**Background**

A university robotics club enters an indoor firefighting contest. It needs a small round wheeled robot that finds its way through a model house by itself, finds a lit candle and puts it out. Students maintain it in their own small workshop and repair it between runs. One is built a year.

**Goals**

- Set off in any direction without first turning the body, and change direction of travel by a quarter turn within 0.5 s.
- Travel at 0.2 m/s or more on a smooth level floor.
- Sense walls on both sides, ahead and behind, and notice a flame anywhere around the robot.
- Put out a candle whose flame stands 150 to 200 mm above the floor, from 250 mm away. Plain blown air does not count, and the floor must be fit for the next team at once.
- Give three shots of one second before a refill.
- Run for half an hour on one charge.

**Constraints**

- Corridors are 450 mm wide. The robot must fit a box 250 mm square and 210 mm high.
- Nothing but the wheels comes nearer to the floor than 12 mm, because of carpet edges.
- Mass is 1.6 kg at most, ready to run.
- It must not tip or lift a wheel when it starts, stops or fires.
- One switch within easy reach cuts every drive.
- The extinguishing agent is replaced, and the battery charged, without tools.
- Use is indoors and dry. Anything under pressure must stay safe at 40 °C.
- Bought parts and material should cost no more than 600 dollars. The club's own labour is free.

# The design

**What the brief loads**

I allow 1.4 kg, which is 13.7 N, or 4.6 N on each of three wheels on average. Three wheels always touch the floor without springs. The hard case for a leg is a shove that puts the whole weight on one wheel, with a sideways force as large: 14 N at floor level. The other demand is the quarter turn of direction in 0.5 s.

**Moving off sideways**

Two driven wheels and a castor would be cheapest, but the body must turn first. With wheels 180 mm apart, a quarter turn takes each through 141 mm. At 0.28 m/s, with speed ramped at 1.5 m/s², that is about 0.7 s. Three omni wheels need no turn, but their direction of travel depends on three matched speeds, and small rollers catch on carpet edges.

I choose three driven wheels that swivel together. Steering 90° each way, with reverse, covers every direction, and the belt fixes that direction relative to the body even if one motor lags. The price is that parallel wheels cannot spin the robot on the spot without scrubbing their tyres. It lines up its jet by driving sideways, and corrects its heading only by running the wheels at different speeds.

**One servo for three pods**

Three steering servos would add two units to the bill, and any disagreement would scrub the tyres. One servo with a double-sided belt serves the cost aim. The belt has 174 teeth at 2.07 mm pitch, and that length sets the pods 106.4 mm apart.

The servo pulley has 54 teeth and each pod pulley 18, so 30° at the servo gives 90° at the wheels. The servo's 0.6 N m stall becomes 0.2 N m for all three pods. Each wheel stands on its own swivel axis, so steering only twists the contact patch. With full grip and a lever of 3.5 mm, half the tyre's cord, three wheels need 3 × 4.6 N × 3.5 mm = 0.05 N m. The drive is rated for 0.08.

The belt's rear run barely touches the servo pulley by itself. An idler on the outer teeth bends the belt round it and puts six teeth in mesh. At stall the belt pulls 0.6 N m / 17.8 mm = 34 N. The idler's axle is an eccentric with 1.5 mm throw, which sets the tension.

**Three decks and the space between them**

The pods sweep 36.3 mm about axes 61.4 mm from the centre, so they reach 97.8 mm. Decks 203.2 mm across cover them. The decks are 3 mm acrylic, laser cut: flat sheet is cheap, and a broken deck is soon cut again. The bearing seats are bored afterwards, because a laser edge is too coarse for a bearing.

The middle deck carries the pods. The top deck, 25.4 mm above it on three sawn pieces of square aluminium tube, holds the servos and extinguisher. The bottom deck hangs 51 mm below the middle one on three milled aluminium posts, which also hold the side and rear rangers.

**A leg held at two heights**

Each steering shaft runs in two ball bearings with centres 28 mm apart. The 14 N shove acts 107 mm below the lower one, so the upper bearing takes 14 × 107 / 28 = 54 N and the lower 68 N. The shaft is 6 mm thick there: 1,500 N mm / 21.2 mm³ = 71 MPa, little for 7075-T6 aluminium. A plain hole in acrylic would wear oval under such a lever.

The pod is milled from 6061-T6. It wraps the gearmotor and reaches over the wheel to the shaft. The wheel is printed in PA12 with an O-ring as tyre, 69 mm across. A printed pod would be lighter, but it must hold the shaft's foot in a close bore and take several M3 threads.

**Driving the wheels**

At 78 rpm the wheel runs at 0.28 m/s. Ramping 1.4 kg at 1.5 m/s² takes 2.1 N × 34.5 mm / 3 = 0.024 N m per wheel. The bought right-angle gearmotor is rated for 0.1 N m and stalls at 0.37.

**Gas without a pump**

Water wets the floor and needs a pump. A 20 g carbon dioxide cartridge brings its own pressure and leaves nothing behind. It stands at the centre, neck up, so mostly gas leaves it. A full one reaches about 125 bar at 40 °C, so I buy a valve rated for 200 bar with a burst disc.

A brass jet with a 0.35 mm hole limits the flow to about 1.5 g/s. At 20 °C its thrust is at most 57 bar × 0.096 mm² × 1.25 = 0.7 N, 177 mm above the floor. With the centre of mass about 28 mm ahead of the rear wheels' line, 13.7 × 28 / 177 = 2.2 N would lift the front wheel. A 0.5 mm hole would double the flow, but at the 125 bar of a hot cartridge it would push with 12.5 N/mm² × 0.196 mm² × 1.25 = 3.1 N.

A micro servo opens the valve through a cord. Its 40° swing draws the spool 3.7 mm. The cord's lever is longest at the end, 9.9 mm, where the 0.22 N m stall still gives 22 N. The pull that the valve needs isn't known yet and must be had from its maker before it is ordered. The valve's own spring shuts it. The printed nozzle spreads the gas into a flat fan.

Left open, the cord would let a stray hand fire the gas, so a printed cover stands over cord, fork and servo arm. It goes in from the side under the nozzle and then down. Its two screws sit under the top deck, so a new cord means taking that deck off. The cartridge still goes in just before a run.

**Eyes, wires and current**

Three infrared rangers look left, right and back, and a small time-of-flight ranger looks ahead. Four flame sensors, each 150° wide, overlap all round. The front pair read alike when the flame is on the jet's line.

The motor leads cross the swivel axes in slack loops. Pin and screw heads stop the steering at 95° each way, so slip rings are not needed. Stalled together, the motors and servos draw 3 × 0.7 + 1.5 + 0.7 = 4.3 A, within the 6 V converter's 5 A. Battery and stop switch use different connector families, so neither plug fits the other's socket.

**Putting it together and opening it again**

Lower bearings, shafts, blocks, posts and pods go onto the middle deck, then pulleys and belt. The top deck comes down complete. Its bearing seats are 0.03 mm loose, so it lifts off again once the cartridge and idler are out, its leads are unplugged and out of the deck's clip, and three block screws are undone. The idler tensions the belt. A 3 mm rod through both upper decks into each pod holds the wheels parallel while the pulleys are clamped. Board, bottom deck, battery and cartridge go in from below and come out the same way.

**Check against the brief**

- **Any direction:** met, with ±90° of steering and reverse.
- **Quarter turn in 0.5 s:** 90° at 600°/s is 0.15 s plus run-up; to be tested. Where the turn would pass a stop, the pods swing the other way and the wheels reverse. From full speed that would take 0.56 s at 1 m/s², so the controller ramps the wheels at 1.5 m/s²: 2 × 0.28 / 1.5 = 0.37 s. At full speed it steers at only 300°/s, 0.3 s for 90°, as 600°/s would mean 0.28 × 10.5 = 2.9 m/s² sideways and lift a wheel. Reversing and steering together start at √(1.5² + 1.5²) = 2.1 m/s², below the 2.5 that lifts one.
- **Speed:** met. Even at the rated 0.1 N m the wheels keep about 57 rpm, or 0.2 m/s.
- **Sensing:** walls on four sides and flame all round are covered; to be tested. The infrared rangers are the 40 to 300 mm type. The longer-sighted type in the same case misreads walls nearer than about 100 mm, in the corridor some 40 mm off centre. These read true to some 100 mm off centre, when the decks are 22 mm from the wall, and misread only nearer than that. The far wall is then still within 265 mm, but behind the robot they see no farther than 300 mm.
- **Flame at 250 mm:** the jet is 177 mm up, within the flame's range; its reach at 1.5 g/s is to be tested, also on flames at 150 and 200 mm, 27 mm below and 23 mm above the jet's line.
- **Three shots:** 20 g at 1.5 g/s is about 13 s, but the cartridge cools and weakens as it empties; to be tested.
- **Half an hour:** 11.1 V × 0.65 Ah = 7.2 Wh, an hour at an estimated 7 W; to be tested.
- **Box:** met, 203.2 mm across and 183 mm high.
- **Floor clearance:** met, 15.6 mm under the battery strap.
- **Mass:** 1.4 kg by estimate; to be weighed.
- **Tipping:** in the worst steering pose I estimate that a wheel lifts at 1.7 N of recoil or 2.5 m/s². The jet gives 0.7 N at 20 °C, and at 125 bar 12.5 N/mm² × 0.096 mm² × 1.25 = 1.5 N. That last margin is thin, so a hot cartridge must cool to room temperature before a run; to be tested. A stop by the switch isn't ramped: if the unpowered gearmotors drag with more than 1.4 kg × 2.5 m/s² = 3.5 N in all, a wheel lifts, so their drag must be measured before release.
- **Stop switch:** met, on the top deck; the battery feeds every motor and servo through it. Whether the valve's spring then turns the unpowered trigger servo back and shuts off the gas is to be tested.
- **Service without tools:** met. The cartridge unscrews by hand, with 29 mm of it below the bottom deck, and the battery charges in place.
- **40 °C:** met for the valve, 125 bar against 200; the cartridge's own rating is to be confirmed.
- **Cost:** not costed; bought parts and material must still be priced and added up against the 600 dollars. The single steering servo, laser-cut decks, sawn blocks and hobby gearmotors serve it.

Two weak spots remain. The wheels have no encoders, so distance is only estimated. Beyond the bearings' shields nothing keeps dust out of the belt drive.

design.py (build123d, millimetres) builds the pieces and their assembly, and ends with product, the parts list, where each made piece names the folder of its shop programs. Its other words: bodies: what moves as one, the first standing still; joins: how the copies of a body hold; joints: a tree, each at 0 in the pose drawn; stops: copies that meet at the end of a range; couples: gears, screws, belts and cables; rolls: how it runs on the floor; cables: drawn only; order: each copy with the way it comes from, and how far; show: about six seconds of the product at work; along: threaded on before the wire is fixed; yearly: how many are made in a year; spec: the ratings, loads, sizes and flows of such a product; drives: what moves each axis; tolerances: datums, sizes and fits that matter, by piece. Part 1 of 2:

FILE: design.py
"""A three-pod firefighting robot. +x is ahead, along the nozzle; +y is its left."""
import math

from build123d import *


# Screw holes
M3, M3_CORE, M3_CLOSE, M3_CLEAR, M2, M2_CORE, M2_CLOSE, M2_CLEAR = 3, 2.5, 3.2, 3.4, 2, 1.6, 2.2, 2.4
SMALL_TAPPER, LARGE_TAPPER = (2.2, 4.2, 1.83), (2.9, 5.5, 2.41)  # self-tapping screws: thread, head, its height
SMALL_PILOT, LARGE_PILOT = 1.8, 2.4
BREAK = 0.3  # lead-in on seats and shaft ends

# Decks
DECK_D, DECK_T = 203.2, 3
POST_H, BLOCK_SIDE = 51, 25.4
LOW_Z = 52
MID_Z = LOW_Z + DECK_T + POST_H
TOP_Z = MID_Z + DECK_T + BLOCK_SIDE
LOW_FACE, MID_FACE, TOP_FACE = LOW_Z + DECK_T, MID_Z + DECK_T, TOP_Z + DECK_T
BAY_D, BAY_R, BAY_TIP_R = 96, 63.2, 0.8  # tips rounded
WIRE_HOLE_D, WIRE_HOLES = 10, [(-61, 28), (-12.5, 18.5), (25, 13), (67, -38)]
SPARE_TOP = [(-8, 78), (42.5, 78), (-8, 49), (40, -33), (-46, -80)]
SPARE_MID = [(93, 0), (-46, -80)]


def polar(radius, angle, centre=(0, 0)):
    return centre[0] + radius * math.cos(math.radians(angle)), centre[1] + radius * math.sin(math.radians(angle))


# Edge blocks: 1 in square tube with a 1/8 in wall
BLOCK_WALL, BLOCK_L, BLOCK_R, BLOCK_ANGLES = 3.175, 19, 90.5, (-39, 20, 120)
BLOCK_SCREWS = [polar(BLOCK_R, a) for a in BLOCK_ANGLES]

# Sensor posts, with a pocket for a Sharp GP2Y0A41SK0F ranger
POST_W, POST_DEPTH, POST_WEB, POST_FLANGE, POST_FILLET, POST_PITCH = 39, 19, 20, 3.5, 3.2, 30
POSTS = [((36, -72), 0), ((36, 72), 180), ((-85, 0), -90)]  # centre, turn
POST_SCREWS = [polar(side * POST_PITCH / 2, turn, at) for at, turn in POSTS for side in (-1, 1)]
RANGER_W, RANGER_L, RANGER_DEPTH, RANGER_PITCH, RANGER_EAR = 13, 29.5, 13.5, 37, 1.5
NEST_W, NEST_L, NEST_DEPTH, NOTCH_W = 13.6, 45.4, 11.5, 11
RANGER_BACK = NEST_DEPTH - POST_DEPTH / 2
RANGER_SOCKET_Y = RANGER_BACK - 7.5

# Pods
POD_SPACING = 106.4  # set by the belt's length
PODS = [polar(POD_SPACING / math.sqrt(3), a) for a in (0, 120, 240)]  # front, left, right
POD_W, POD_OUT, POD_IN, POD_FOOT, POD_TOP = 28.6, -33.4, -5.8, 16.1, 100.6
ARM_Z, ARM_END, ARM_FILLET, ARM_CORNER_R = 90, 14.3, 5, 8
WINDOW_W, WINDOW_Z, WINDOW_R = 14, (62, 85), 3.5
POCKET_W, POCKET_Z, POCKET_R = 23.6, 22.8, 5.5
POD_SET_Z, POD_SET_L, POD_SET_SINK = (ARM_Z + POD_TOP) / 2, 6, 4.5
TIE_Y, TIE_PITCH, TIE_HOLE_D, TIE_W, TIE_T, MOTOR_WIRE_D = -9.5, 7, 3, 2.5, 1, 1  # a cable tie holds the motor's lead under the arm
# A 3 mm rod dropped through both upper decks into each pod holds the wheels parallel while their pulleys are clamped
JIG_AT, JIG_D, JIG_DEPTH = (-10, -20), 3, 6
JIG_HOLES = [(x + JIG_AT[0], y + JIG_AT[1]) for x, y in PODS]
# Steering stops: a pin in the right pod meets two screw heads under the middle deck, well short of the board
STOP_ANGLE, STOP_R, PIN_D, PIN_L, PIN_SINK, STOP_HEAD_D = 95, 26, 3, 10, 5.6, 5.5
PIN_SEAT_D, PIN_PILOT_D, PIN_PILOT = PIN_D - 0.02, PIN_D - 0.2, PIN_SINK + 2
STOP_LEAD = 2 * math.degrees(math.asin((PIN_D + STOP_HEAD_D) / 4 / STOP_R))
STOP_SCREWS = [polar(STOP_R, side * (STOP_ANGLE + STOP_LEAD) - 90, PODS[2]) for side in (-1, 1)]

# Wheels and gearmotors
WHEEL_D, WHEEL_W, TYRE_CORD = 69, 7.6, 7
AXLE_Z = WHEEL_D / 2
RIM_R, RIM_IN_R, WEB_T, SPOKES, SPOKE_GAP, WINDOW_IN_R = 28.6, 26.2, 2.4, 5, 36, 17.5
HUB_D, HUB_END, HUB_HOLE_R, HUB_HOLE_D, HUB_SEAT = 11, -6, 8.5, 3, 2.2
AXLE_D, AXLE_FLATS, AXLE_END, AXLE_GRIP = 7, 4.8, 1, 0.04  # double-flat shaft of the gearmotor, on which the wheel is a push fit
WHEEL_SCREW_L, WHEEL_SCREW_HOLE, AXLE_PILOT_D, AXLE_PILOT = 6.5, 2.7, 1.7, 6.5  # self-tapping
GEARBOX_W, GEARBOX_T, GEARBOX_FACE, GEARBOX_Z = 22.4, 18.6, -7, (23.3, 60.3)
GEARBOX_BACK = GEARBOX_FACE - GEARBOX_T
MOTOR_Y, MOTOR_D, MOTOR_FLATS, MOTOR_TOP = GEARBOX_FACE - GEARBOX_T / 2, 20, 15.4, 85
MOTOR_SCREWS = [(-8.75, 53), (8.75, 53)]  # x, z
MOTOR_TAB_PITCH = 12

# Steering shafts. Each is pressed into an MF126ZZ in the middle deck, which carries the weight, and into an MF105ZZ above
LOWER_BORE, LOWER_D, LOWER_FLANGE_D, LOWER_RING_D = LOWER_BEARING = 6, 12, 13.6, 7.7
UPPER_BORE, UPPER_D, UPPER_FLANGE_D, UPPER_RING_D = UPPER_BEARING = 5, 10, 11.6, 6.8
BEARING_W, BEARING_FLANGE_T, BALL_D, SEAT_GRIP = 4, 0.8, 1.5, 0.008
MIDDLE_SEAT_D, TOP_SEAT_D = LOWER_D - 0.02, UPPER_D + 0.03  # the upper bearings stay on their shafts, and the top deck slips off them
LOWER_BEARING_Z, UPPER_BEARING_Z = MID_Z - BEARING_FLANGE_T, TOP_Z - BEARING_FLANGE_T - 0.4
SHOULDER_D, SHANK_D, TIP_D, SHAFT_TOP = LOWER_RING_D - 0.3, LOWER_BORE - 0.01, UPPER_BORE - 0.1, 141.4  # each bearing slides freely up to its own seat
FOOT_BORE, FOOT_L, FOOT_FLAT, FLAT_W, COLLAR_D, COLLAR_T = 8, 10, 3.3, 5, 12, 3.6
FOOT_D = FOOT_BORE - 0.02

# Belt drive: 40 DP, double-sided, 174 teeth, 5/16 in wide. The servo pulley and each pod pulley have six teeth in mesh
BELT_PITCH, BELT_W, BELT_WEB, BELT_TOOTH, BELT_Z = 0.0816 * 25.4, 7.94, 0.5, 0.45, 122.5
BELT_FLANKS = [(-0.57, 0), (-0.38, 1), (0.38, 1), (0.57, 0)]  # a tooth: along the belt, share of its height
POD_TEETH, SERVO_TEETH, IDLER_TEETH, GROOVE_D, GROOVE_DEPTH, PULLEY_W = 18, 54, 20, 1.2, 0.7, 8.4
PULLEY_Z = BELT_Z - PULLEY_W / 2
DISC_D, DISC_T, DISC_Z, DISC_BORE, DISC_HOLES, DISC_HOLE_R, DISC_HOLE_D = 24, 2, 130.7, 5.9, 12, 9, 1.5

# Pod pulley: it stands on the lower bearing's inner ring, and its slit hub clamps the shaft at any angle
HUB_Z = LOWER_BEARING_Z + BEARING_W
TEETH_H = PULLEY_Z - HUB_Z
PULLEY_HUB_D, PULLEY_NOSE_H, PULLEY_FLANGE_D, PULLEY_FLANGE_T, PULLEY_BOSS_D = 16, 0.5, 14, 1, 8
JAW_H, CROSS_SLIT, SLIT_W, SLIT_BACK = 6.7, 1, 1.5, 5
CLAMP_X, CLAMP_H, CLAMP_SEAT, CLAMP_SINK_D = 5.5, 3.6, 3.5, 4  # its M2 screw
PULLEY_TURNS = (160, -30, 180)  # each screw faces a gap between the edge blocks

# Steering servo, hung upside down
SERVO_AT, SERVO_L, SERVO_W, SERVO_PROUD, SERVO_H, SERVO_EAR_L, SERVO_EAR_T = (-9.5, -27), 40, 20, 20, 29.4, 54, 2.5
SERVO_AXIS = (SERVO_AT[0] - 9.5, SERVO_AT[1])
SERVO_SCREWS = [(SERVO_AT[0] + dx, SERVO_AT[1] + dy) for dx in (-24, 24) for dy in (-5, 5)]
SERVO_NOSE = TOP_FACE + SERVO_PROUD - SERVO_H
SERVO_PLAY, SERVO_LEAD_Z = 0.5, 149.5
LEAD_NOTCH_L, LEAD_NOTCH_W = 9.5, 4  # the lead's grommet passes through it as the servo goes in
GROMMET_D, GROMMET_BORE, GROMMET_L, GROMMET_SINK, SLEEVE_D, SLEEVE_BORE, SLEEVE_L = 3.6, 2.7, 6.5, 3, 5.2, 3.2, 10
HORN_D, HORN_T, HORN_PCD, HORN_FACE = 20, 2.5, 14, 123.1  # round 25-tooth servo horn
HORN_SCREWS = [polar(HORN_PCD / 2, 45 + 90 * k) for k in range(4)]
HORN_PLAY, HORN_SCREW_ROOM = 0.1, 7
SKIRT_H, SKIRT_CHAMFER = 2.8, 2.5  # the cone under the servo pulley leads it into the slack belt

# The idler wraps the belt on the servo pulley. Its axle is an eccentric, turned by a 10 mm spanner from behind and locked by one screw from above
IDLER_PIVOT, IDLER_THROW, IDLER_SETTING = (-32.5, -4), 1.5, 270  # set so, it stretches the belt by 0.2 mm; it can take up or give 1.2
IDLER_AT = polar(IDLER_THROW, IDLER_SETTING, IDLER_PIVOT)
IDLER_BORE, IDLER_HUB_D, IDLER_L = 8, 11, TOP_Z - PULLEY_Z - 0.4
IDLER_FLATS, JOURNAL_D, IDLER_TAP, IDLER_AXLE_L = 10, IDLER_BORE - 0.06, 8, BLOCK_SIDE - 0.1  # it also props the top deck beside the servo
IDLER_AXLE_Z = TOP_Z - IDLER_AXLE_L

# Extinguisher
JET_Z = 177
VALVE_X, VALVE_W, VALVE_CAP_Z, VALVE_Z, VALVE_NECK_D = (-12, 13), 26, (172, 183), 150.5, 22
VALVE_STEP, VALVE_PLATE_W = 0.6, 22  # the cap overhangs the trunk
VALVE_THREAD, VALVE_FLATS, VALVE_FOOT, VALVE_PLAY = 18, 14, 121, 0.2  # panel thread M18 x 1; its two flats take the cartridge's torque
VALVE_NUT_FLATS, VALVE_NUT_T, VALVE_NUT_FLANGE_D, VALVE_NUT_FLANGE_T = 22, 4.5, 26, 1.5
BURST_Z, BURST_FLATS, BURST_L = 142, 7, 2  # the vented plug of the burst disc, behind the neck, on the cartridge's side of the spool
BARREL_D, BARREL_END, GAS_BORE = 11.8, 28, 2.5
SPOOL_Z, SPOOL_D, SPOOL_BACK, SPOOL_TRAVEL, FORK_PIN_X = 148.5, 5, -7, 3.7, 18
CARTRIDGE_D, CARTRIDGE_L, CARTRIDGE_TOP, CARTRIDGE_NECK = 22, 107, 130, 9.525  # 20 g, neck 3/8-24 UNF; 29 mm of it stand under the bottom deck for the hand
CARTRIDGE_HOLE, CARTRIDGE_WAY = CARTRIDGE_D + 1, CARTRIDGE_D + 2  # in the bottom and the middle deck
TUBE_D, TUBE_BORE, TUBE_X, TUBE_CHAMFER, TUBE_THREAD, TUBE_PITCH = 8, 5, (18, 74), 0.5, 9.5, 0.75  # M8 x 0.75
JET_D, JET_T, JET_BORE = 7, 1.5, 0.35
NOZZLE_WALL, NOZZLE_SOCKET = 1.5, TUBE_D + 0.3
NOZZLE_ROWS = [(64, 10.6, 10.4), (67, 11.2, 10.9), (70, 12.8, 11.2), (74, 19.5, 11), (78, 30, 10.4), (82, 42, 9.8), (86, 54, 9.5), (90, 61.5, 9.5), (93, 63, 9.5), (96, 63, 9.5)]  # x, width, height
LUG_X, LUG_D, LUG_DROP = 70, 8, 7.5  # under the nozzle's neck
INSERT_D, INSERT_L, LOCK_L, TUBE_GROOVE_D, TUBE_GROOVE_W = 4, 3, 4, 7, 3.2  # the lug's set screw stands in a groove of the tube

# Trigger servo
MICRO_AT, MICRO_L, MICRO_W, MICRO_DEPTH, MICRO_EAR_T, MICRO_PITCH = (83, -6), 22.5, 12, 16, 2, 28
MICRO_AXIS = (MICRO_AT[0], MICRO_AT[1] + 6)
MICRO_SCREWS = [(MICRO_AT[0], MICRO_AT[1] + side * MICRO_PITCH / 2) for side in (-1, 1)]
MICRO_CASE, MICRO_BOSS, MICRO_ARM_Z, MICRO_ARM_T, MICRO_ARM_L, CORD_R, TRIGGER_SWING = 6.8, 10.8, 151.2, 1.5, 17, 13, 40
# A cover keeps hands off cord, fork and arm. Its left wall ends above the deck, so that it can pass over them and under the nozzle
COVER_X, COVER_Y, COVER_WALL, COVER_TOP, COVER_LIP_Z = (15.5, 76.4, 89), (-16, 9), 2, 156, 141.4  # x: back, end of the walls, end of the roof
COVER_FOOT, COVER_SCREWS = 8, [(28, -19.5), (66, -19.5)]

# Electrics
BOARD_AT, BOARD_L, BOARD_W, BOARD_T, BOARD_R, BOARD_STANDOFF, BOARD_HOLE_D = (-44, -9.5), 60, 48, 1.6, 3, 8, 3.2
BOARD_HOLES = [(sx * (BOARD_L / 2 - 4), sy * (BOARD_W / 2 - 4)) for sx in (-1, 1) for sy in (-1, 1)]
BOARD_SCREWS = [(BOARD_AT[0] + x, BOARD_AT[1] + y) for x, y in BOARD_HOLES]
BOARD_Z = MID_Z - BOARD_STANDOFF
BOARD_FACE = BOARD_Z - BOARD_T
CONNECTORS = {  # JST series, or MF for Molex Micro-Fit 3.0, and poles: length, width, height of the socket, height when mated
    "PH2": (5.9, 4.5, 6, 8), "PH3": (7.9, 4.5, 6, 8), "XH3": (9.9, 5.75, 7, 9.8), "VH2": (7.9, 8.5, 10.9, 16.5), "ZH5": (9, 3.5, 4.5, 5.6), "MF2": (9.65, 4.4, 9.9, 17.6)}
# Sockets of one kind share one pin-out. The stop switch has a series of its own, so the battery's plug cannot go there; its latch faces the board's edge
SOCKETS = {  # kind, x and y from the board's centre, turn
    "battery": ("VH2", -5.5, -18, 0), "switch": ("MF2", -16, -18, 180),
    "front motor": ("PH2", -4.5, 20, 0), "left motor": ("PH2", -26, 10, -90), "right motor": ("PH2", 12.4, -20, 180),
    "steering servo": ("XH3", -15, 19.5, 0), "trigger servo": ("XH3", 5.5, 19.5, 0),
    "right ranger": ("PH3", 26, -6, 90), "left ranger": ("PH3", 26, 10, 90), "rear ranger": ("PH3", -26, -4, 90), "front ranger": ("PH3", -5.1, 5.9, 180),
    "flame sensors": ("ZH5", 16.5, 20, 0)}
VH_PITCH, VH_ROW, VH_HOLE_D, PLUG_GRIP = 3.96, 0.55, 1.7, 0.05
MF_PITCH, MF_ROW = 3, 0.3
# The battery hangs on edge under the bottom deck, where it comes off downward; it is charged in place, at the socket in its rear end
BATTERY_AT, BATTERY_L, BATTERY_W, BATTERY_H, STRAP_W, STRAP_T = (-60, 0), 58, 16, 31, 10, 1
CHARGE_L, CHARGE_W, CHARGE_PROUD = 12.4, 5.75, 3  # JST XH, 4 poles
TRAY_FLOOR, TRAY_WALL, TRAY_H, TRAY_PLAY, TRAY_SCREWS = 2.4, 1.5, 10, 1.2, [(-70, 0), (-40, 0)]
PAD_T = 2
SWITCH_AT, SWITCH_D, SWITCH_FLAT, SWITCH_PLAY = (-22, 30), 6, 2.6, 0.2  # on the top deck, keyed by the flat of its bush
# The frame never turns, so four wide flame sensors overlap all round. Two neighbours give a bearing, and the front pair read alike when the jet is on the flame
EYE_ANGLES, EYE_R, EYE_DROP, EYE_D, EYE_L, EYE_FLANGE_D, EYE_FLANGE_T, EYE_LEGS, EYE_PLAY = (-150, -46, 46, 150), 96.5, 5, 5, 5.3, 5.8, 1, 4, 0.3
HOLDER_T, HOLDER_W, HOLDER_H, HOLDER_SIDE, PEG_D, PEG_H = 7, 17, 9.5, 5.5, 2.1, 2.5  # a screw at one side, a peg at the other
EYE_SCREWS, EYE_PEGS = ([polar(HOLDER_SIDE, a + side, polar(EYE_R, a)) for a in EYE_ANGLES] for side in (-90, 90))
# The front ranger looks along the jet, between the decks, from a stand on the middle deck's foremost hole
STAND_AT, STAND_T, STAND_Y, STAND_H, STAND_PEG_Y, LEDGE = SPARE_MID[0], 8, (-11, 7), 10.5, -6, 1.2
MODULE_L, MODULE_W, MODULE_T, MODULE_SCREW_Y, MODULE_LEAD_Y = 21.6, 8.9, 1, -8, 9.2
MODULE_Z = LEDGE + MODULE_W / 2
FRONT_DROP, LEFT_DROP, DROP_D = (PODS[0][0], 27), (-24, 78), 8  # lead holes in the middle deck
FORE_WAY, FORE_WAY_D, AFT_WAY, AFT_WAY_D = (0, 21), 11, (-66, 26), 14
LEAD_CLIP_L, LEAD_CLIP_FLOOR = 4, 2.6
DECK_CLIP, DECK_CLIP_AT = (16, 2.8), (32, 22)  # width and height of its opening: it holds three leads down where they cross under the belt

ON_BASE = (Align.CENTER, Align.CENTER, Align.MIN)
UNDER = (Align.CENTER, Align.CENTER, Align.MAX)
CUT = Mode.SUBTRACT


def level(z):
    return Plane.XY.offset(z)


def across(y):
    """A sketch plane with x and z as its axes; it extrudes toward -y."""
    return Plane.XZ.offset(-y)


def rims(part, radius, *heights):
    """The round edges of that radius at those heights."""
    return [e for e in part.edges().filter_by(GeomType.CIRCLE) if abs(e.radius - radius) < 1e-3 and any(abs(e.arc_center.Z - z) < 1e-3 for z in heights)]


def turned(outline):
    """A body of revolution about z from its (radius, z) outline."""
    with BuildPart() as body:
        with BuildSketch(Plane.XZ):
            Polygon(*outline, align=None)
        revolve(axis=Axis.Z)
    return body.part


def pitch_radius(teeth):
    return teeth * BELT_PITCH / math.tau


def tip_radius(teeth):
    return pitch_radius(teeth) - BELT_WEB / 2


def groove_radius(teeth):
    return tip_radius(teeth) - GROOVE_DEPTH + GROOVE_D / 2


def toothed(teeth):
    with BuildSketch() as outline:
        Circle(tip_radius(teeth))
        with PolarLocations(groove_radius(teeth), teeth):
            Circle(GROOVE_D / 2, mode=CUT)
    return outline.sketch


# ---------------------------------------------------------------- Frame

def double_flat(d, flats):
    """A round of that diameter, with flats toward +y and -y."""
    with BuildSketch() as outline:
        Circle(d / 2)
        Rectangle(2 * d, flats, mode=Mode.INTERSECT)
    return outline.sketch


def switch_bush(play):
    with BuildSketch() as outline:
        Circle((SWITCH_D + play) / 2)
        with Locations((-SWITCH_FLAT - play / 2, 0)):
            Rectangle(SWITCH_D, SWITCH_D, align=(Align.MAX, Align.CENTER), mode=CUT)
    return outline.sketch


def make_top_deck():
    with BuildPart() as deck:
        with BuildSketch():
            Circle(DECK_D / 2)
            with Locations(SERVO_AT):
                RectangleRounded(SERVO_L + SERVO_PLAY, SERVO_W + SERVO_PLAY, 0.5, mode=CUT)
            with Locations((SERVO_AT[0] - SERVO_L / 2, SERVO_AT[1])):
                SlotOverall(2 * LEAD_NOTCH_L, LEAD_NOTCH_W, mode=CUT)
            with Locations(MICRO_AT):
                RectangleRounded(MICRO_W + SERVO_PLAY, MICRO_L + SERVO_PLAY, 0.5, mode=CUT)
            add(double_flat(VALVE_THREAD + VALVE_PLAY, VALVE_FLATS + VALVE_PLAY), mode=CUT)
            with Locations(SWITCH_AT):
                add(switch_bush(SWITCH_PLAY), mode=CUT)
        extrude(amount=DECK_T)
        for d, places in ((TOP_SEAT_D, PODS), (WIRE_HOLE_D, WIRE_HOLES), (M3_CLEAR, BLOCK_SCREWS + SERVO_SCREWS + SPARE_TOP), (M2_CLEAR, MICRO_SCREWS + COVER_SCREWS),
                          (M3_CLOSE, [IDLER_PIVOT]), (JIG_D, JIG_HOLES)):
            with Locations(*places):
                Hole(d / 2)
        chamfer(rims(deck, TOP_SEAT_D / 2, 0), BREAK)
    return deck.part


def make_middle_deck():
    with BuildPart() as deck:
        with BuildSketch():
            Circle(DECK_D / 2)
        extrude(amount=DECK_T)
        for d, places in ((MIDDLE_SEAT_D, PODS), (CARTRIDGE_WAY, [(0, 0)]), (M3_CLEAR, BLOCK_SCREWS + POST_SCREWS + BOARD_SCREWS + SPARE_MID),
                          (M3_CLOSE, [IDLER_PIVOT, *STOP_SCREWS]), (JIG_D, JIG_HOLES), (M2_CLEAR, [*EYE_SCREWS, *EYE_PEGS, (STAND_AT[0], STAND_AT[1] + STAND_PEG_Y)]),
                          (DROP_D, [FRONT_DROP, LEFT_DROP]), (FORE_WAY_D, [FORE_WAY]), (AFT_WAY_D, [AFT_WAY])):
            with Locations(*places):
                Hole(d / 2)
        chamfer(rims(deck, MIDDLE_SEAT_D / 2, 0), BREAK)
    return deck.part


def make_bottom_deck():
    with BuildPart() as deck:
        with BuildSketch() as outline:
            Circle(DECK_D / 2)
            with PolarLocations(BAY_R, len(PODS)):
                Circle(BAY_D / 2, mode=CUT)
            fillet([v for v in outline.vertices() if abs(math.hypot(v.X, v.Y) - DECK_D / 2) < 0.01], BAY_TIP_R)
        extrude(amount=DECK_T)
        for d, places in ((CARTRIDGE_HOLE, [(0, 0)]), (M3_CLEAR, POST_SCREWS + TRAY_SCREWS)):
            with Locations(*places):
                Hole(d / 2)
    return deck.part


def make_edge_block():
    with BuildPart() as block:
        with BuildSketch(Plane.YZ):
            Rectangle(BLOCK_SIDE, BLOCK_SIDE)
            Rectangle(BLOCK_SIDE - 2 * BLOCK_WALL, BLOCK_SIDE - 2 * BLOCK_WALL, mode=CUT)
        extrude(amount=BLOCK_L / 2, both=True)
        Hole(M3 / 2)
    return block.part


def post_outline():
    with BuildSketch() as outline:
        Rectangle(POST_W, POST_H)
        with Locations((-(POST_WEB + POST_W) / 2, 0), ((POST_WEB + POST_W) / 2, 0)):
            RectangleRounded(POST_W, POST_H - 2 * POST_FLANGE, POST_FILLET, mode=CUT)
    return outline.sketch


def make_sensor_post():
    with BuildPart() as post:
        with BuildSketch(Plane.XZ):
            add(post_outline())
        extrude(amount=POST_DEPTH / 2, both=True)
        with BuildSketch(across(RANGER_BACK)):
            RectangleRounded(NEST_W, NEST_L, POST_FILLET)
            Rectangle(POST_WEB, NOTCH_W, align=(Align.MIN, Align.CENTER))
        extrude(amount=NEST_DEPTH, mode=CUT)
        with Locations(Plane.XZ), GridLocations(0, RANGER_PITCH, 1, 2):
            Hole(M3 / 2)
        with GridLocations(POST_PITCH, 0, 2, 1):
            Hole(M3 / 2)
    return post.part


# ---------------------------------------------------------------- Pods

def make_pod():
    with BuildPart() as pod:
        with BuildSketch(Plane.YZ) as side:
            Polygon((POD_OUT, POD_FOOT), (POD_IN, POD_FOOT), (POD_IN, ARM_Z), (ARM_END, ARM_Z), (ARM_END, POD_TOP), (POD_OUT, POD_TOP), align=None)
            fillet(side.vertices().sort_by_distance((POD_IN, ARM_Z, 0))[0], ARM_FILLET)
        extrude(amount=POD_W / 2, both=True)
        fillet(pod.edges().filter_by(Axis.Z).group_by(Axis.Y)[-1], ARM_CORNER_R)
        with BuildSketch(across(GEARBOX_BACK)), Locations((0, (POCKET_Z + ARM_Z) / 2)):
            RectangleRounded(POCKET_W, ARM_Z - POCKET_Z, POCKET_R)
        extrude(amount=GEARBOX_BACK, mode=CUT)
        with BuildSketch(across(GEARBOX_BACK)):
            with Locations((0, sum(WINDOW_Z) / 2)):
                RectangleRounded(WINDOW_W, WINDOW_Z[1] - WINDOW_Z[0], WINDOW_R)
            with Locations(*MOTOR_SCREWS):
                Circle(M3 / 2)
        extrude(amount=GEARBOX_BACK - POD_OUT, mode=CUT)
        with BuildSketch(level(ARM_Z)):
            Circle(FOOT_BORE / 2)
            with Locations((0, TIE_Y)), GridLocations(TIE_PITCH, 0, 2, 1):
                Circle(TIE_HOLE_D / 2)
        extrude(amount=POD_TOP - ARM_Z, mode=CUT)
        for at, d, depth in ((JIG_AT, JIG_D, JIG_DEPTH), ((0, -STOP_R), PIN_SEAT_D, PIN_SINK), ((0, -STOP_R), PIN_PILOT_D, PIN_PILOT)):
            with Locations((*at, POD_TOP)):
                Cylinder(d / 2, depth, align=UNDER, mode=CUT)
        chamfer([wire.edge() for wire in pod.faces().sort_by(Axis.Z)[-1].inner_wires()], BREAK)
        for d, depth in ((M3, ARM_END), (M3_CLEAR, POD_SET_SINK)):  # set screw
            with BuildSketch(across(ARM_END)), Locations((0, POD_SET_Z)):
                Circle(d / 2)
            extrude(amount=depth, mode=CUT)
    return pod.part


def shaft_outline():
    """Radius and height above the pod's top, from the foot to the tip."""
    foot, collar, shoulder, lower_seat, shank, upper_seat, tip = (d / 2 for d in (FOOT_D, COLLAR_D, SHOULDER_D, LOWER_BORE + SEAT_GRIP, SHANK_D, UPPER_BORE + SEAT_GRIP, TIP_D))
    lower, upper, top = (z - POD_TOP for z in (LOWER_BEARING_Z, UPPER_BEARING_Z, SHAFT_TOP))
    return [(foot - BREAK, -FOOT_L), (foot, BREAK - FOOT_L), (foot, 0), (collar, 0), (collar, COLLAR_T), (shoulder, COLLAR_T), (shoulder, lower),
            (lower_seat, lower), (lower_seat, lower + BEARING_W), (shank, lower + BEARING_W + BREAK), (shank, upper), (upper_seat, upper),
            (upper_seat, upper + BEARING_W), (tip, upper + BEARING_W + BREAK), (tip, top - BREAK), (tip - BREAK, top)]


def make_steering_shaft():
    outline = shaft_outline()
    with BuildPart() as shaft:
        add(turned([(0, outline[0][1]), *outline, (0, outline[-1][1])]))
        with Locations((0, FOOT_FLAT, POD_SET_Z - POD_TOP)):
            Box(FOOT_D, FOOT_D, FLAT_W, align=(Align.CENTER, Align.MIN, Align.CENTER), mode=CUT)
    return shaft.part


def make_wheel():
    with BuildPart() as wheel:
        half = [(0, WEB_T / 2), (RIM_IN_R, WEB_T / 2), (RIM_R - 1.2, WHEEL_W / 2), (RIM_R, WHEEL_W / 2)]
        add(turned(half + [(r, -z) for r, z in reversed(half)]))
        Torus(AXLE_Z - TYRE_CORD / 2, TYRE_CORD / 2, mode=CUT)
        with BuildSketch(level(HUB_END)):
            Circle(HUB_D / 2)
        extrude(amount=WHEEL_W / 2 - HUB_END)
        with BuildSketch():
            Circle(RIM_IN_R)
            Circle(WINDOW_IN_R, mode=CUT)
            Polygon((0, 0), polar(WHEEL_D, -90 - SPOKE_GAP / 2), polar(WHEEL_D, -90 + SPOKE_GAP / 2), align=None, mode=Mode.INTERSECT)
        opening = extrude(amount=WHEEL_W, both=True, mode=Mode.PRIVATE)
        with PolarLocations(0, SPOKES):
            add(opening, mode=CUT)
        with PolarLocations(HUB_HOLE_R, 4):
            Hole(HUB_HOLE_D / 2)
        with BuildSketch(level(HUB_END)):
            add(double_flat(AXLE_D - AXLE_GRIP, AXLE_FLATS - AXLE_GRIP), rotation=90)
        extrude(amount=AXLE_END - HUB_END, mode=CUT)
        chamfer(wheel.faces().sort_by(Axis.Z)[0].inner_wires()[0].edges(), 0.5)
        with Locations((0, 0, WHEEL_W / 2)):
            CounterBoreHole(WHEEL_SCREW_HOLE / 2, 3.1, WHEEL_W / 2 - HUB_SEAT)
    return wheel.part


def make_tyre():
    with BuildPart() as tyre:
        Torus(AXLE_Z - TYRE_CORD / 2, TYRE_CORD / 2)
    return tyre.part


def make_gearbox():
    with BuildPart() as box:
        with BuildSketch(across(GEARBOX_FACE)) as side:
            with Locations((0, sum(GEARBOX_Z) / 2)):
                Rectangle(GEARBOX_W, GEARBOX_Z[1] - GEARBOX_Z[0])
            fillet(side.vertices().group_by(Axis.Y)[0], 5)
            with Locations(*MOTOR_SCREWS):
                Circle(M3_CLEAR / 2, mode=CUT)
        extrude(amount=GEARBOX_T)
        with BuildSketch(across(GEARBOX_FACE)), Locations((0, AXLE_Z)):
            Circle(AXLE_D / 2 + 0.03)
        extrude(amount=GEARBOX_T - 2, mode=CUT)
    return box.part


def make_motor():
    with BuildPart() as motor:
        with BuildSketch(level(GEARBOX_Z[1])), Locations((0, MOTOR_Y)):
            Circle(MOTOR_D / 2)
            Rectangle(MOTOR_D, MOTOR_FLATS, mode=Mode.INTERSECT)
        extrude(amount=MOTOR_TOP - GEARBOX_Z[1])
        with Locations((0, MOTOR_Y, MOTOR_TOP)):
            Cylinder(3, 2.5, align=ON_BASE)
            with GridLocations(MOTOR_TAB_PITCH, 0, 2, 1):
                Box(0.5, 2, 2.5, align=ON_BASE)
    return motor.part


def make_axle():
    with BuildPart() as axle:
        with BuildSketch(level(HUB_END - 0.5)):
            add(double_flat(AXLE_D, AXLE_FLATS), rotation=90)
        extrude(amount=AXLE_END - HUB_END + 0.5)
        with Locations((0, 0, HUB_END - 0.5)):
            Cylinder(AXLE_D / 2, HUB_END - 0.5 - GEARBOX_BACK - 2, align=UNDER)
        with Locations((0, 0, AXLE_END)):
            Hole(AXLE_PILOT_D / 2, AXLE_PILOT)
    return axle.part


# ---------------------------------------------------------------- Steering drive

def make_inner_ring(bore, d, flange_d, ring_d):
    """With its row of balls, drawn as one ring."""
    with BuildPart() as ring:
        add(turned([(bore / 2, 0), (ring_d / 2, 0), (ring_d / 2, BEARING_W), (bore / 2, BEARING_W)]))
        with Locations((0, 0, BEARING_W / 2)):
            Torus((bore + d) / 4, BALL_D / 2)
    return ring.part


def make_outer_ring(bore, d, flange_d, ring_d):
    shield, outside = ring_d / 2 + 0.02, d / 2
    with BuildPart() as ring:
        add(turned([(shield, 0.2), (outside - 0.8, 0.2), (outside - 0.8, 0), (flange_d / 2, 0), (flange_d / 2, BEARING_FLANGE_T), (outside, BEARING_FLANGE_T),
                    (outside, BEARING_W - BREAK), (outside - BREAK, BEARING_W), (outside - 0.8, BEARING_W), (outside - 0.8, BEARING_W - 0.2), (shield, BEARING_W - 0.2)]))
        with Locations((0, 0, BEARING_W / 2)):
            Torus((bore + d) / 4, BALL_D / 2 + 0.02, mode=CUT)
    return ring.part


def pulley_outline():
    """Radius and height of the pod pulley's turned blank, from its nose up to the boss under the index disc."""
    nose, hub, flange, boss = (d / 2 for d in (LOWER_RING_D, PULLEY_HUB_D, PULLEY_FLANGE_D, PULLEY_BOSS_D))
    top = TEETH_H + PULLEY_W + PULLEY_FLANGE_T
    return [(nose, 0), (nose, PULLEY_NOSE_H), (hub, PULLEY_NOSE_H), (hub, TEETH_H), (flange, TEETH_H), (flange, top), (boss, top), (boss, DISC_Z - HUB_Z)]


def make_pod_pulley():
    with BuildPart() as pulley:
        add(turned([(0, 0), *pulley_outline(), (0, DISC_Z - HUB_Z)]))
        Hole(LOWER_BORE / 2)
        chamfer(rims(pulley, LOWER_BORE / 2, 0), BREAK)
        with BuildSketch(level(TEETH_H)):
            Circle(PULLEY_HUB_D / 2)
            Circle(tip_radius(POD_TEETH), mode=CUT)
        extrude(amount=PULLEY_W, mode=CUT)
        with BuildSketch(level(TEETH_H)), PolarLocations(groove_radius(POD_TEETH), POD_TEETH):  # drilled through the flange
            Circle(GROOVE_D / 2)
        extrude(amount=PULLEY_W + PULLEY_FLANGE_T, mode=CUT)
        with BuildSketch(), Locations((PULLEY_HUB_D - SLIT_BACK, 0)):
            SlotOverall(2 * PULLEY_HUB_D, SLIT_W)
        extrude(amount=JAW_H, mode=CUT)
        with Locations((0, -SLIT_W / 2, JAW_H)):  # frees the jaw from the toothed part
            Box(PULLEY_HUB_D, PULLEY_HUB_D, CROSS_SLIT, align=(Align.CENTER, Align.MIN, Align.MIN), mode=CUT)
        for d, y in ((M2, -PULLEY_HUB_D / 2), (M2_CLOSE, 0), (CLAMP_SINK_D, CLAMP_SEAT)):
            with BuildSketch(across(y)), Locations((CLAMP_X, CLAMP_H)):
                Circle(d / 2)
            extrude(amount=-PULLEY_HUB_D, mode=CUT)
    return pulley.part


def make_index_disc():
    with BuildPart() as disc:
        Cylinder(DISC_D / 2, DISC_T, align=ON_BASE)
        Hole(DISC_BORE / 2)
        chamfer(rims(disc, DISC_BORE / 2, 0), BREAK)
        with PolarLocations(DISC_HOLE_R, DISC_HOLES):
            Hole(DISC_HOLE_D / 2)
    return disc.part


def make_servo_pulley():
    with BuildPart() as pulley:
        with Locations((0, 0, -SKIRT_H)):
            Cylinder(tip_radius(SERVO_TEETH), SKIRT_H + PULLEY_W, align=ON_BASE)
        chamfer(pulley.edges().sort_by(Axis.Z)[0], SKIRT_CHAMFER)
        with BuildSketch(level(-SKIRT_H)), PolarLocations(groove_radius(SERVO_TEETH), SERVO_TEETH):
            Circle(GROOVE_D / 2)
        extrude(amount=SKIRT_H + PULLEY_W, mode=CUT)
        with Locations((0, 0, PULLEY_W)):
            CounterBoreHole(HORN_SCREW_ROOM / 2, (HORN_D + HORN_PLAY) / 2, PULLEY_Z + PULLEY_W - HORN_FACE)
        with Locations(*HORN_SCREWS):
            Hole(M3_CLEAR / 2)
        chamfer(rims(pulley, (HORN_D + HORN_PLAY) / 2, PULLEY_W), BREAK)
    return pulley.part


def make_idler():
    with BuildPart() as idler:
        extrude(toothed(IDLER_TEETH), amount=PULLEY_W)
        Cylinder(IDLER_HUB_D / 2, IDLER_L, align=ON_BASE)
        Hole(IDLER_BORE / 2)
        chamfer(rims(idler, IDLER_BORE / 2, 0), BREAK)
    return idler.part


def make_idler_axle():
    with BuildPart() as axle:
        with BuildSketch():
            RegularPolygon(IDLER_FLATS / 2, 6, major_radius=False)
        extrude(amount=PULLEY_Z - IDLER_AXLE_Z)
        Cylinder(JOURNAL_D / 2, IDLER_AXLE_L, align=ON_BASE)
        with Locations((-IDLER_THROW, 0, 0)):
            Hole(M3 / 2)
            Cylinder(M3_CLOSE / 2, IDLER_AXLE_L - IDLER_TAP, align=ON_BASE, mode=CUT)
    return axle.part


# Centre and pitch radius of each wheel, anticlockwise round the belt; negative where it runs on the outer teeth
BELT_WHEELS = [(PODS[0], pitch_radius(POD_TEETH)), (PODS[1], pitch_radius(POD_TEETH)), (IDLER_AT, -pitch_radius(IDLER_TEETH)),
               (SERVO_AXIS, pitch_radius(SERVO_TEETH)), (PODS[2], pitch_radius(POD_TEETH))]


def belt_runs(outward=0):
    """Start and end of each straight run, that far outside the pitch line."""
    runs = []
    for (a, ra), (b, rb) in zip(BELT_WHEELS, BELT_WHEELS[1:] + BELT_WHEELS[:1]):
        normal = math.degrees(math.atan2(b[1] - a[1], b[0] - a[0]) - math.asin((rb - ra) / math.dist(a, b))) - 90
        runs.append((Vector(polar(ra + outward, normal, a)), Vector(polar(rb + outward, normal, b))))
    return runs


def belt_side(side):
    """The belt's outer (1) or inner (-1) side. Its teeth are left off where it lies on a wheel."""
    runs, edges = belt_runs(side * BELT_WEB / 2), []
    for (start, end), (following, _) in zip(runs, runs[1:] + runs[:1]):
        way = (end - start).normalized()
        rise = Vector(way.Y, -way.X) * side * BELT_TOOTH
        teeth = [start + way * (k * BELT_PITCH + along) + rise * high for k in range(2, int((end - start).length / BELT_PITCH) - 1) for along, high in BELT_FLANKS]
        edges += [*Wire.make_polygon([start, *teeth, end], close=False).edges(), Edge.make_tangent_arc(end, way, following)]
    return Wire(edges)


def make_belt():
    with BuildPart() as belt:
        extrude(Face(belt_side(1), [belt_side(-1)]), amount=BELT_W, dir=(0, 0, 1), clean=False)
    return belt.part


def make_steering_servo():
    with BuildPart() as servo:
        with BuildSketch(level(SERVO_NOSE)), Locations(SERVO_AT):
            RectangleRounded(SERVO_L, SERVO_W, 0.8)
        extrude(amount=SERVO_H)
        with BuildSketch(level(TOP_Z - SERVO_EAR_T)):
            with Locations(SERVO_AT):
                RectangleRounded(SERVO_EAR_L, SERVO_W - 2, 1.5)
            with Locations(*SERVO_SCREWS):
                Circle(1.9, mode=CUT)
        extrude(amount=SERVO_EAR_T)
        with Locations((*SERVO_AXIS, SERVO_NOSE)):
            Cylinder(2.98, 8, align=ON_BASE, mode=CUT)
        with BuildSketch(Plane.YZ.offset(SERVO_AT[0] - SERVO_L / 2)), Locations((SERVO_AT[1], SERVO_LEAD_Z)):
            Circle(GROMMET_D / 2)
        extrude(amount=GROMMET_SINK, mode=CUT)
    return servo.part


def make_servo_horn():
    """The servo's splined output with its round horn; z = 0 is the horn's face."""
    nose = SERVO_NOSE - HORN_FACE
    with BuildPart() as horn:
        add(turned([(0, 0), (HORN_D / 2, 0), (HORN_D / 2, HORN_T), (4.5, HORN_T), (4.5, nose - 0.4), (2.95, nose - 0.4), (2.95, nose + 8), (0, nose + 8)]))
        with Locations(*HORN_SCREWS):
            Hole(M3 / 2)
        Hole(M3 / 2, 7.5)
    return horn.part


def make_lead_grommet():
    with BuildPart() as grommet:
        with BuildSketch(level(-GROMMET_SINK)):
            Circle(GROMMET_D / 2)
            Circle(GROMMET_BORE / 2, mode=CUT)
        extrude(amount=GROMMET_L + 2 * GROMMET_SINK)
    return grommet.part


def make_lead_sleeve():
    with BuildPart() as sleeve:
        Cylinder(SLEEVE_D / 2, SLEEVE_L, align=ON_BASE)
        fillet(sleeve.edges().sort_by(Axis.Z)[-1], 1.1)
        Cylinder(SLEEVE_BORE / 2, GROMMET_SINK, align=ON_BASE, mode=CUT)
        Hole(GROMMET_BORE / 2)
    return sleeve.part


# ---------------------------------------------------------------- Extinguisher

def make_valve():
    back, front = VALVE_X
    with BuildPart() as valve:
        with Locations(((back + front) / 2, 0, VALVE_CAP_Z[0])):
            Box(front - back, VALVE_W, VALVE_CAP_Z[1] - VALVE_CAP_Z[0], align=ON_BASE)
        fillet([e for e in valve.edges() if e.center().Z > VALVE_CAP_Z[0] + 1], 3.5)
        fillet(valve.edges().group_by(Axis.Z)[0], 1.2)
        with BuildPart() as trunk:
            with BuildSketch(Plane.XZ):
                Polygon((back + VALVE_STEP, VALVE_Z), (12, VALVE_Z), (12.5, 155), (6.5, VALVE_CAP_Z[0] + 1), (back + VALVE_STEP, VALVE_CAP_Z[0] + 1), align=None)
            extrude(amount=VALVE_W / 2 - VALVE_STEP, both=True)
            fillet(trunk.edges().filter_by(Axis.Z), 3)
            fillet([e for e in trunk.edges() if e.center().X > 9 and abs(e.center().Y) > 1], 1.2)
        with BuildSketch(Plane.XZ):  # the sloping face plate
            Polygon((11, 153.5), (14.6, 155), (8.6, VALVE_CAP_Z[0]), (5, VALVE_CAP_Z[0]), align=None)
        extrude(amount=VALVE_PLATE_W / 2, both=True)
        with BuildSketch(level(TOP_FACE)):
            Circle(VALVE_NECK_D / 2)
        extrude(amount=VALVE_Z - TOP_FACE)
        with BuildSketch(level(VALVE_FOOT)):
            add(double_flat(VALVE_THREAD, VALVE_FLATS))
        extrude(amount=TOP_FACE - VALVE_FOOT)
        with Locations(Pos(-VALVE_NECK_D / 2 - BURST_L, 0, BURST_Z) * Rot(0, 90, 90)):
            add(make_hexagon(BURST_FLATS, GAS_BORE, BURST_L + 1))
        with BuildSketch(Plane.YZ.offset(BARREL_END)), Locations((0, JET_Z)):
            Circle(BARREL_D / 2)
        extrude(amount=front - 2.5 - BARREL_END)
        for x, z, d, depth in ((BARREL_END, JET_Z, TUBE_D, BARREL_END - TUBE_X[0]), (BARREL_END, JET_Z, JET_D + 0.2, BARREL_END - TUBE_X[0] + JET_T),
                               (BARREL_END, JET_Z, GAS_BORE, BARREL_END + 2), (BARREL_END, SPOOL_Z, SPOOL_D + 0.05, BARREL_END - SPOOL_BACK)):
            with Locations(Plane.YZ.offset(x)), Locations((0, z)):
                Hole(d / 2, depth)
        with Locations((0, 0, VALVE_FOOT)):
            Cylinder(CARTRIDGE_NECK / 2, CARTRIDGE_TOP - VALVE_FOOT, align=ON_BASE, mode=CUT)
            Cylinder(GAS_BORE / 2, JET_Z + 2 - VALVE_FOOT, align=ON_BASE, mode=CUT)
    return valve.part


def make_valve_spool():
    """Its waist comes into line with the gas passage when the fork is pulled."""
    with BuildPart() as spool:
        with BuildSketch():
            Polygon((SPOOL_BACK, 0), (SPOOL_BACK, SPOOL_D / 2), (-SPOOL_TRAVEL - 1.5, SPOOL_D / 2), (-SPOOL_TRAVEL - 1.5, 0.8), (1.5 - SPOOL_TRAVEL, 0.8),
                    (1.5 - SPOOL_TRAVEL, SPOOL_D / 2), (14, SPOOL_D / 2), (14, 0), align=None)
        revolve(axis=Axis.X)
        with Locations((13.5, 0, 0)):
            Box(1.6, 7, 3)
        with BuildSketch(Plane.YZ.offset(12.7)), GridLocations(6.2, 0, 2, 1):
            Circle(1.6)
        extrude(amount=FORK_PIN_X + 2 - 12.7)
        with Locations((FORK_PIN_X, 0, 0)):
            Cylinder(0.6, 6.2, rotation=(90, 0, 0))
    return spool.part


def make_cartridge():
    r, neck = CARTRIDGE_D / 2, CARTRIDGE_NECK / 2
    with BuildPart() as bottle:
        for wall, mode in ((0, Mode.ADD), (1, CUT)):
            with BuildSketch(Plane.XZ):
                with BuildLine():
                    Polyline((0, wall - CARTRIDGE_L), (0, -wall), (neck - 2 * wall, -wall), (neck - 2 * wall, -11))
                    Spline((neck - 2 * wall, -11), (r - wall, -23), tangents=((0, -1), (0, -1)))
                    Line((r - wall, -23), (r - wall, r - CARTRIDGE_L))
                    TangentArc((r - wall, r - CARTRIDGE_L), (0, wall - CARTRIDGE_L), tangent=(0, -1))
                make_face()
            revolve(axis=Axis.Z, mode=mode)
        Hole(GAS_BORE / 2, 2)
    return bottle.part


def make_metering_jet():
    with BuildPart() as jet:
        Cylinder(JET_D / 2, JET_T, align=ON_BASE)
        Hole(JET_BORE / 2)
    return jet.part


def make_tube():
    length = TUBE_X[1] - TUBE_X[0]
    with BuildPart() as tube:
        Cylinder(TUBE_D / 2, length, align=ON_BASE)
        Hole(TUBE_BORE / 2)
        chamfer(rims(tube, TUBE_D / 2, 0, length), TUBE_CHAMFER)
        with BuildSketch(level(LUG_X - TUBE_X[0])):
            Circle(TUBE_D / 2)
            Circle(TUBE_GROOVE_D / 2, mode=CUT)
        extrude(amount=TUBE_GROOVE_W / 2, both=True, mode=CUT)
    return tube.part


def make_nozzle():
    with BuildPart() as nozzle:
        for x, width, height in NOZZLE_ROWS:
            with BuildSketch(Plane.YZ.offset(x)):
                SlotOverall(width, height)
        loft()
        with Locations((LUG_X, 0, 0)):
            Cylinder(LUG_D / 2, LUG_DROP, align=UNDER)
        # The way only widens from the tube's bore, so snow finds no throat to lodge in
        hollow = [(TUBE_X[1], TUBE_BORE + 0.8, TUBE_BORE + 0.6)]
        hollow += [(x, width - 2 * NOZZLE_WALL * (2.5 if x < 88 else 1.2), NOZZLE_ROWS[-1][2] - 2 * NOZZLE_WALL) for x, width, _ in NOZZLE_ROWS[3:]]
        for x, width, height in hollow:
            with BuildSketch(Plane.YZ.offset(x)):
                SlotOverall(width, height)
        loft(mode=CUT)
        with Locations(Plane.YZ.offset(NOZZLE_ROWS[0][0]).reverse()):
            Hole(NOZZLE_SOCKET / 2, TUBE_X[1] - NOZZLE_ROWS[0][0])
        with Locations((LUG_X, 0, -LUG_DROP)):
            Cylinder((INSERT_D - 0.04) / 2, LUG_DROP, align=ON_BASE, mode=CUT)
    return nozzle.part


def make_trigger_servo():
    with BuildPart() as servo:
        with Locations((*MICRO_AT, TOP_FACE - MICRO_DEPTH)):
            Box(MICRO_W, MICRO_L, MICRO_DEPTH + MICRO_CASE, align=ON_BASE)
        fillet(servo.edges().filter_by(Axis.Z), 0.6)
        with BuildSketch(level(TOP_FACE)):
            with Locations(MICRO_AT):
                RectangleRounded(MICRO_W, MICRO_PITCH + 4.6, 0.6)
            with Locations(*MICRO_SCREWS):
                Circle(M2_CLEAR / 2, mode=CUT)
        extrude(amount=MICRO_EAR_T)
        with BuildSketch(level(TOP_FACE + MICRO_CASE)), Locations(MICRO_AXIS):
            Circle(5.2)
            with Locations((0, -6)):
                Circle(2.6)
        extrude(amount=MICRO_BOSS - MICRO_CASE)
        with Locations((*MICRO_AXIS, TOP_FACE + MICRO_BOSS)):
            Hole(2.43, 6)
    return servo.part


def make_trigger_horn():
    """The micro servo's splined output with its single arm; z = 0 is the arm's underside."""
    boss = TOP_FACE + MICRO_BOSS - MICRO_ARM_Z
    with BuildPart() as horn:
        with BuildSketch():
            Circle(3.4)
            with Locations((2 - MICRO_ARM_L, 0)):
                Circle(2)
            make_hull()
            with Locations(*[(-CORD_R + 2.5 * k, 0) for k in range(3)]):
                Circle(0.6, mode=CUT)
        extrude(amount=MICRO_ARM_T)
        add(turned([(0, boss - 6), (2.4, boss - 6), (2.4, boss + 0.4), (3.2, boss + 0.4), (3.2, 0), (0, 0)]))
    return horn.part


def make_trigger_cover():
    (back, walls_end, front), (right, left), under = COVER_X, COVER_Y, COVER_TOP - COVER_WALL
    with BuildPart() as cover:
        with BuildSketch(Plane.YZ.offset(back)):
            Polygon((right, TOP_FACE), (right + COVER_WALL, TOP_FACE), (right + COVER_WALL, under), (left - COVER_WALL, under),
                    (left - COVER_WALL, COVER_LIP_Z), (left, COVER_LIP_Z), (left, COVER_TOP), (right, COVER_TOP), align=None)
        extrude(amount=walls_end - back)
        with Locations((walls_end, right, under)):  # the roof goes on over the servo
            Box(front - walls_end, left - right, COVER_WALL, align=(Align.MIN, Align.MIN, Align.MIN))
        with Locations(*[(x, y, TOP_FACE) for x, y in COVER_SCREWS]):
            Box(COVER_FOOT, COVER_FOOT, COVER_FOOT, align=ON_BASE)
            Hole(SMALL_PILOT / 2)
    return cover.part


# ---------------------------------------------------------------- Electrics

def make_ranger():
    front = RANGER_BACK - RANGER_DEPTH
    with BuildPart() as ranger:
        with BuildSketch(across(RANGER_BACK)):
            SlotCenterToCenter(RANGER_PITCH, 7.5, rotation=90)
            with GridLocations(0, RANGER_PITCH, 1, 2):
                Circle(M3_CLEAR / 2, mode=CUT)
        extrude(amount=RANGER_EAR)
        with BuildSketch(across(RANGER_BACK)):
            Rectangle(RANGER_W, RANGER_L)
        extrude(amount=RANGER_DEPTH - 2)
        with BuildSketch(across(front + 2)):
            Rectangle(8.4, RANGER_L - 1.5)
        extrude(amount=2)
        with BuildSketch(across(front)):
            with Locations((0, 10)):
                Circle(3)
            with Locations((0, -5)):
                Rectangle(6.4, 16)
        extrude(amount=-0.6, mode=CUT)
    return ranger.part


def make_ranger_tab():
    with BuildPart() as tab:
        with Locations((RANGER_W / 2, RANGER_SOCKET_Y + CONNECTORS["PH3"][1] / 2, 0)):
            Box(CONNECTORS["PH3"][2], 1.2, 10.1, align=(Align.MIN, Align.MIN, Align.CENTER))
    return tab.part


def make_socket(kind):
    length, width, height, _ = CONNECTORS[kind]
    with BuildPart() as socket:
        Box(length, width, height, align=ON_BASE)
        with BuildSketch(level(1.5)):
            Rectangle(length - 1.2, width - 1.2)
            Rectangle(1.6, width, align=(Align.CENTER, Align.MIN))  # keyway
        extrude(amount=height, mode=CUT)
    return socket.part


def make_plug(kind):
    length, width, height, mated = CONNECTORS[kind]
    with BuildPart() as plug:
        with BuildSketch(level(1.5)):
            Rectangle(length - 1.2 + PLUG_GRIP, width - 1.2)
            Rectangle(1.4, width / 2, align=(Align.CENTER, Align.MIN))  # key
        extrude(amount=mated - 1.5)
        with Locations((0, 0, mated)):
            Box(length, width - 1.2, 1, align=UNDER)
    return plug.part


def make_board():
    with BuildPart() as board:
        with BuildSketch():
            RectangleRounded(BOARD_L, BOARD_W, BOARD_R)
        extrude(amount=BOARD_T)
        with Locations(*BOARD_HOLES):
            Hole(BOARD_HOLE_D / 2)
        with Locations(*[(x, VH_ROW - y) for kind, x, y, _ in SOCKETS.values() if kind == "VH2"]), GridLocations(VH_PITCH, 0, 2, 1):
            Hole(VH_HOLE_D / 2)
    return board.part


def make_battery():
    with BuildPart() as battery:
        Box(BATTERY_L, BATTERY_W, BATTERY_H, align=ON_BASE)
        fillet(battery.edges(), 1.5)
        with BuildSketch(Plane.YZ.offset(-BATTERY_L / 2)), Locations((0, BATTERY_H * 0.6)):
            Rectangle(CHARGE_W, CHARGE_L)
            Rectangle(CHARGE_W - 1.6, CHARGE_L - 1.6, mode=CUT)
        extrude(amount=-CHARGE_PROUD)
    return battery.part

def make_battery_pad():
    with BuildPart() as pad:
        with BuildSketch():
            RectangleRounded(BATTERY_L, BATTERY_W, 1.5)
        extrude(amount=PAD_T)
    return pad.part


def make_battery_tray():
    room = (BATTERY_L + TRAY_PLAY, BATTERY_W + TRAY_PLAY)
    with BuildPart() as tray:
        with BuildSketch():
            RectangleRounded(room[0] + 2 * TRAY_WALL, room[1] + 2 * TRAY_WALL, 2.5)
        extrude(amount=TRAY_H)
        with BuildSketch(level(TRAY_FLOOR)):
            RectangleRounded(*room, 1)
        extrude(amount=TRAY_H, mode=CUT)
        with BuildSketch(Plane.YZ):  # the strap's way under the floor and through the walls
            Rectangle(2 * BATTERY_W, 2 * TRAY_H, align=(Align.CENTER, Align.MIN))
            with Locations((0, STRAP_T + 0.2)):
                Rectangle(BATTERY_W, TRAY_FLOOR, align=(Align.CENTER, Align.MIN), mode=CUT)
        extrude(amount=STRAP_W / 2 + 0.5, both=True, mode=CUT)
        with Locations(*[(x - BATTERY_AT[0], BATTERY_AT[1] - y, TRAY_FLOOR) for x, y in TRAY_SCREWS]):
            CounterSinkHole(M3_CLEAR / 2, 3.4, counter_sink_angle=90)
    return tray.part


def make_strap():
    height = TRAY_FLOOR + PAD_T + BATTERY_H - 0.2
    with BuildPart() as strap:
        with BuildSketch(Plane.YZ), Locations((0, (height + STRAP_T) / 2 + 0.2)):
            RectangleRounded(BATTERY_W + 2 * STRAP_T, height + STRAP_T, STRAP_T)
            Rectangle(BATTERY_W, height - STRAP_T, mode=CUT)
        extrude(amount=STRAP_W / 2, both=True)
    return strap.part


def make_sensor_holder():
    """It hangs under the middle deck; +x looks outward."""
    with BuildPart() as holder:
        with BuildSketch():
            RectangleRounded(HOLDER_T, HOLDER_W, 2)
        extrude(amount=-HOLDER_H)
        with Locations((0, HOLDER_SIDE, 0)):
            Cylinder(PEG_D / 2, PEG_H, align=ON_BASE)
        chamfer(rims(holder, PEG_D / 2, PEG_H), BREAK)
        with Locations((0, -HOLDER_SIDE, 0)):
            Hole(SMALL_PILOT / 2)
        with Locations(Pos(-HOLDER_T / 2, 0, -EYE_DROP) * Rot(0, -90, 0)):
            CounterBoreHole((EYE_D + EYE_PLAY) / 2, (EYE_FLANGE_D + EYE_PLAY) / 2, HOLDER_T - EYE_L + EYE_FLANGE_T)
    return holder.part


def make_flame_sensor():
    with BuildPart() as eye:
        Cylinder(EYE_D / 2, EYE_L, align=ON_BASE)
        fillet(eye.edges().sort_by(Axis.Z)[-1], BREAK)
        Cylinder(EYE_FLANGE_D / 2, EYE_FLANGE_T, align=ON_BASE)
        Box(0.5, 3, EYE_LEGS, align=UNDER)
    return eye.part


def make_ranger_stand():
    with BuildPart() as stand:
        with BuildSketch(across(STAND_Y[1])):
            Rectangle(STAND_T, STAND_H, align=(Align.CENTER, Align.MIN))
            Rectangle(STAND_T / 2 + MODULE_T, LEDGE, align=(Align.MIN, Align.MIN))
        extrude(amount=STAND_Y[1] - STAND_Y[0])
        with Locations((0, STAND_PEG_Y, 0)):
            Cylinder(PEG_D / 2, PEG_H, align=UNDER)
        chamfer(rims(stand, PEG_D / 2, -PEG_H), BREAK)
        Hole(LARGE_PILOT / 2)
        with Locations(Plane.YZ), Locations((MODULE_SCREW_Y, MODULE_Z)):
            Hole(SMALL_PILOT / 2)
    return stand.part


def make_front_ranger():
    with BuildPart() as module:
        with BuildSketch(Plane.YZ):
            Rectangle(MODULE_L, MODULE_W)
            with Locations((MODULE_SCREW_Y, 0)):
                Circle(M2_CLEAR / 2, mode=CUT)
        extrude(amount=MODULE_T)
        with BuildSketch(Plane.YZ.offset(MODULE_T)):
            Rectangle(4.4, 2.4)
        extrude(amount=1)
    return module.part


def make_lead_tie():
    """Through the pod's arm, and round the two wires under it."""
    low, inside = ARM_Z - MOTOR_WIRE_D, TIE_PITCH - TIE_T
    with BuildPart() as tie:
        with BuildSketch(across(TIE_Y)), Locations((0, (low + POD_TOP) / 2)):
            RectangleRounded(inside + 2 * TIE_T, POD_TOP - low + 2 * TIE_T, TIE_T)
            Rectangle(inside, POD_TOP - low, mode=CUT)
        extrude(amount=TIE_W / 2, both=True)
        with Locations((TIE_PITCH / 2, TIE_Y, POD_TOP)):
            Box(4.5, 4.5, 3.5, align=ON_BASE)
    return tie.part


def make_lead_clip(width, height):
    with BuildPart() as clip:
        with BuildSketch(Plane.YZ):
            Rectangle(width + 2, LEAD_CLIP_FLOOR + height + 1, align=(Align.CENTER, Align.MIN))
            with Locations((0, LEAD_CLIP_FLOOR + height / 2)):
                Rectangle(width, height, mode=CUT)
        extrude(amount=LEAD_CLIP_L / 2, both=True)
    return clip.part


def make_switch():
    with BuildPart() as switch:
        with BuildSketch(level(-DECK_T)):
            add(switch_bush(0))
        extrude(amount=DECK_T + 5)
        add(turned([(0, 5), (1.35, 5), (1.6, 13.5), (1, 14.7), (0, 14.7)]))
        with Locations((0, 0, -DECK_T)):
            Box(8, 13, 10, align=UNDER)
            Box(0.8, 10, 15.1, align=UNDER)
    return switch.part


# ---------------------------------------------------------------- Fasteners

def make_button_screw(length):
    return turned([(0, -length), (1.15, -length), (1.5, 0.36 - length), (1.5, 0), (2.85, 0), (2.85, 0.25), (2.6, 0.66), (1.15, 1.65), (0, 1.65)])


def make_flanged_screw(length):
    return turned([(0, -length), (1.15, -length), (1.5, 0.36 - length), (1.5, 0), (3.45, 0), (3.45, 0.4), (2.6, 0.7), (1.15, 1.65), (0, 1.65)])


def make_cap_screw(d, head_d, length):
    return turned([(0, -length), (0.38 * d, -length), (d / 2, 0.12 * d - length), (d / 2, 0), (head_d / 2, 0), (head_d / 2, 0.9 * d), (0.46 * head_d, d), (0, d)])
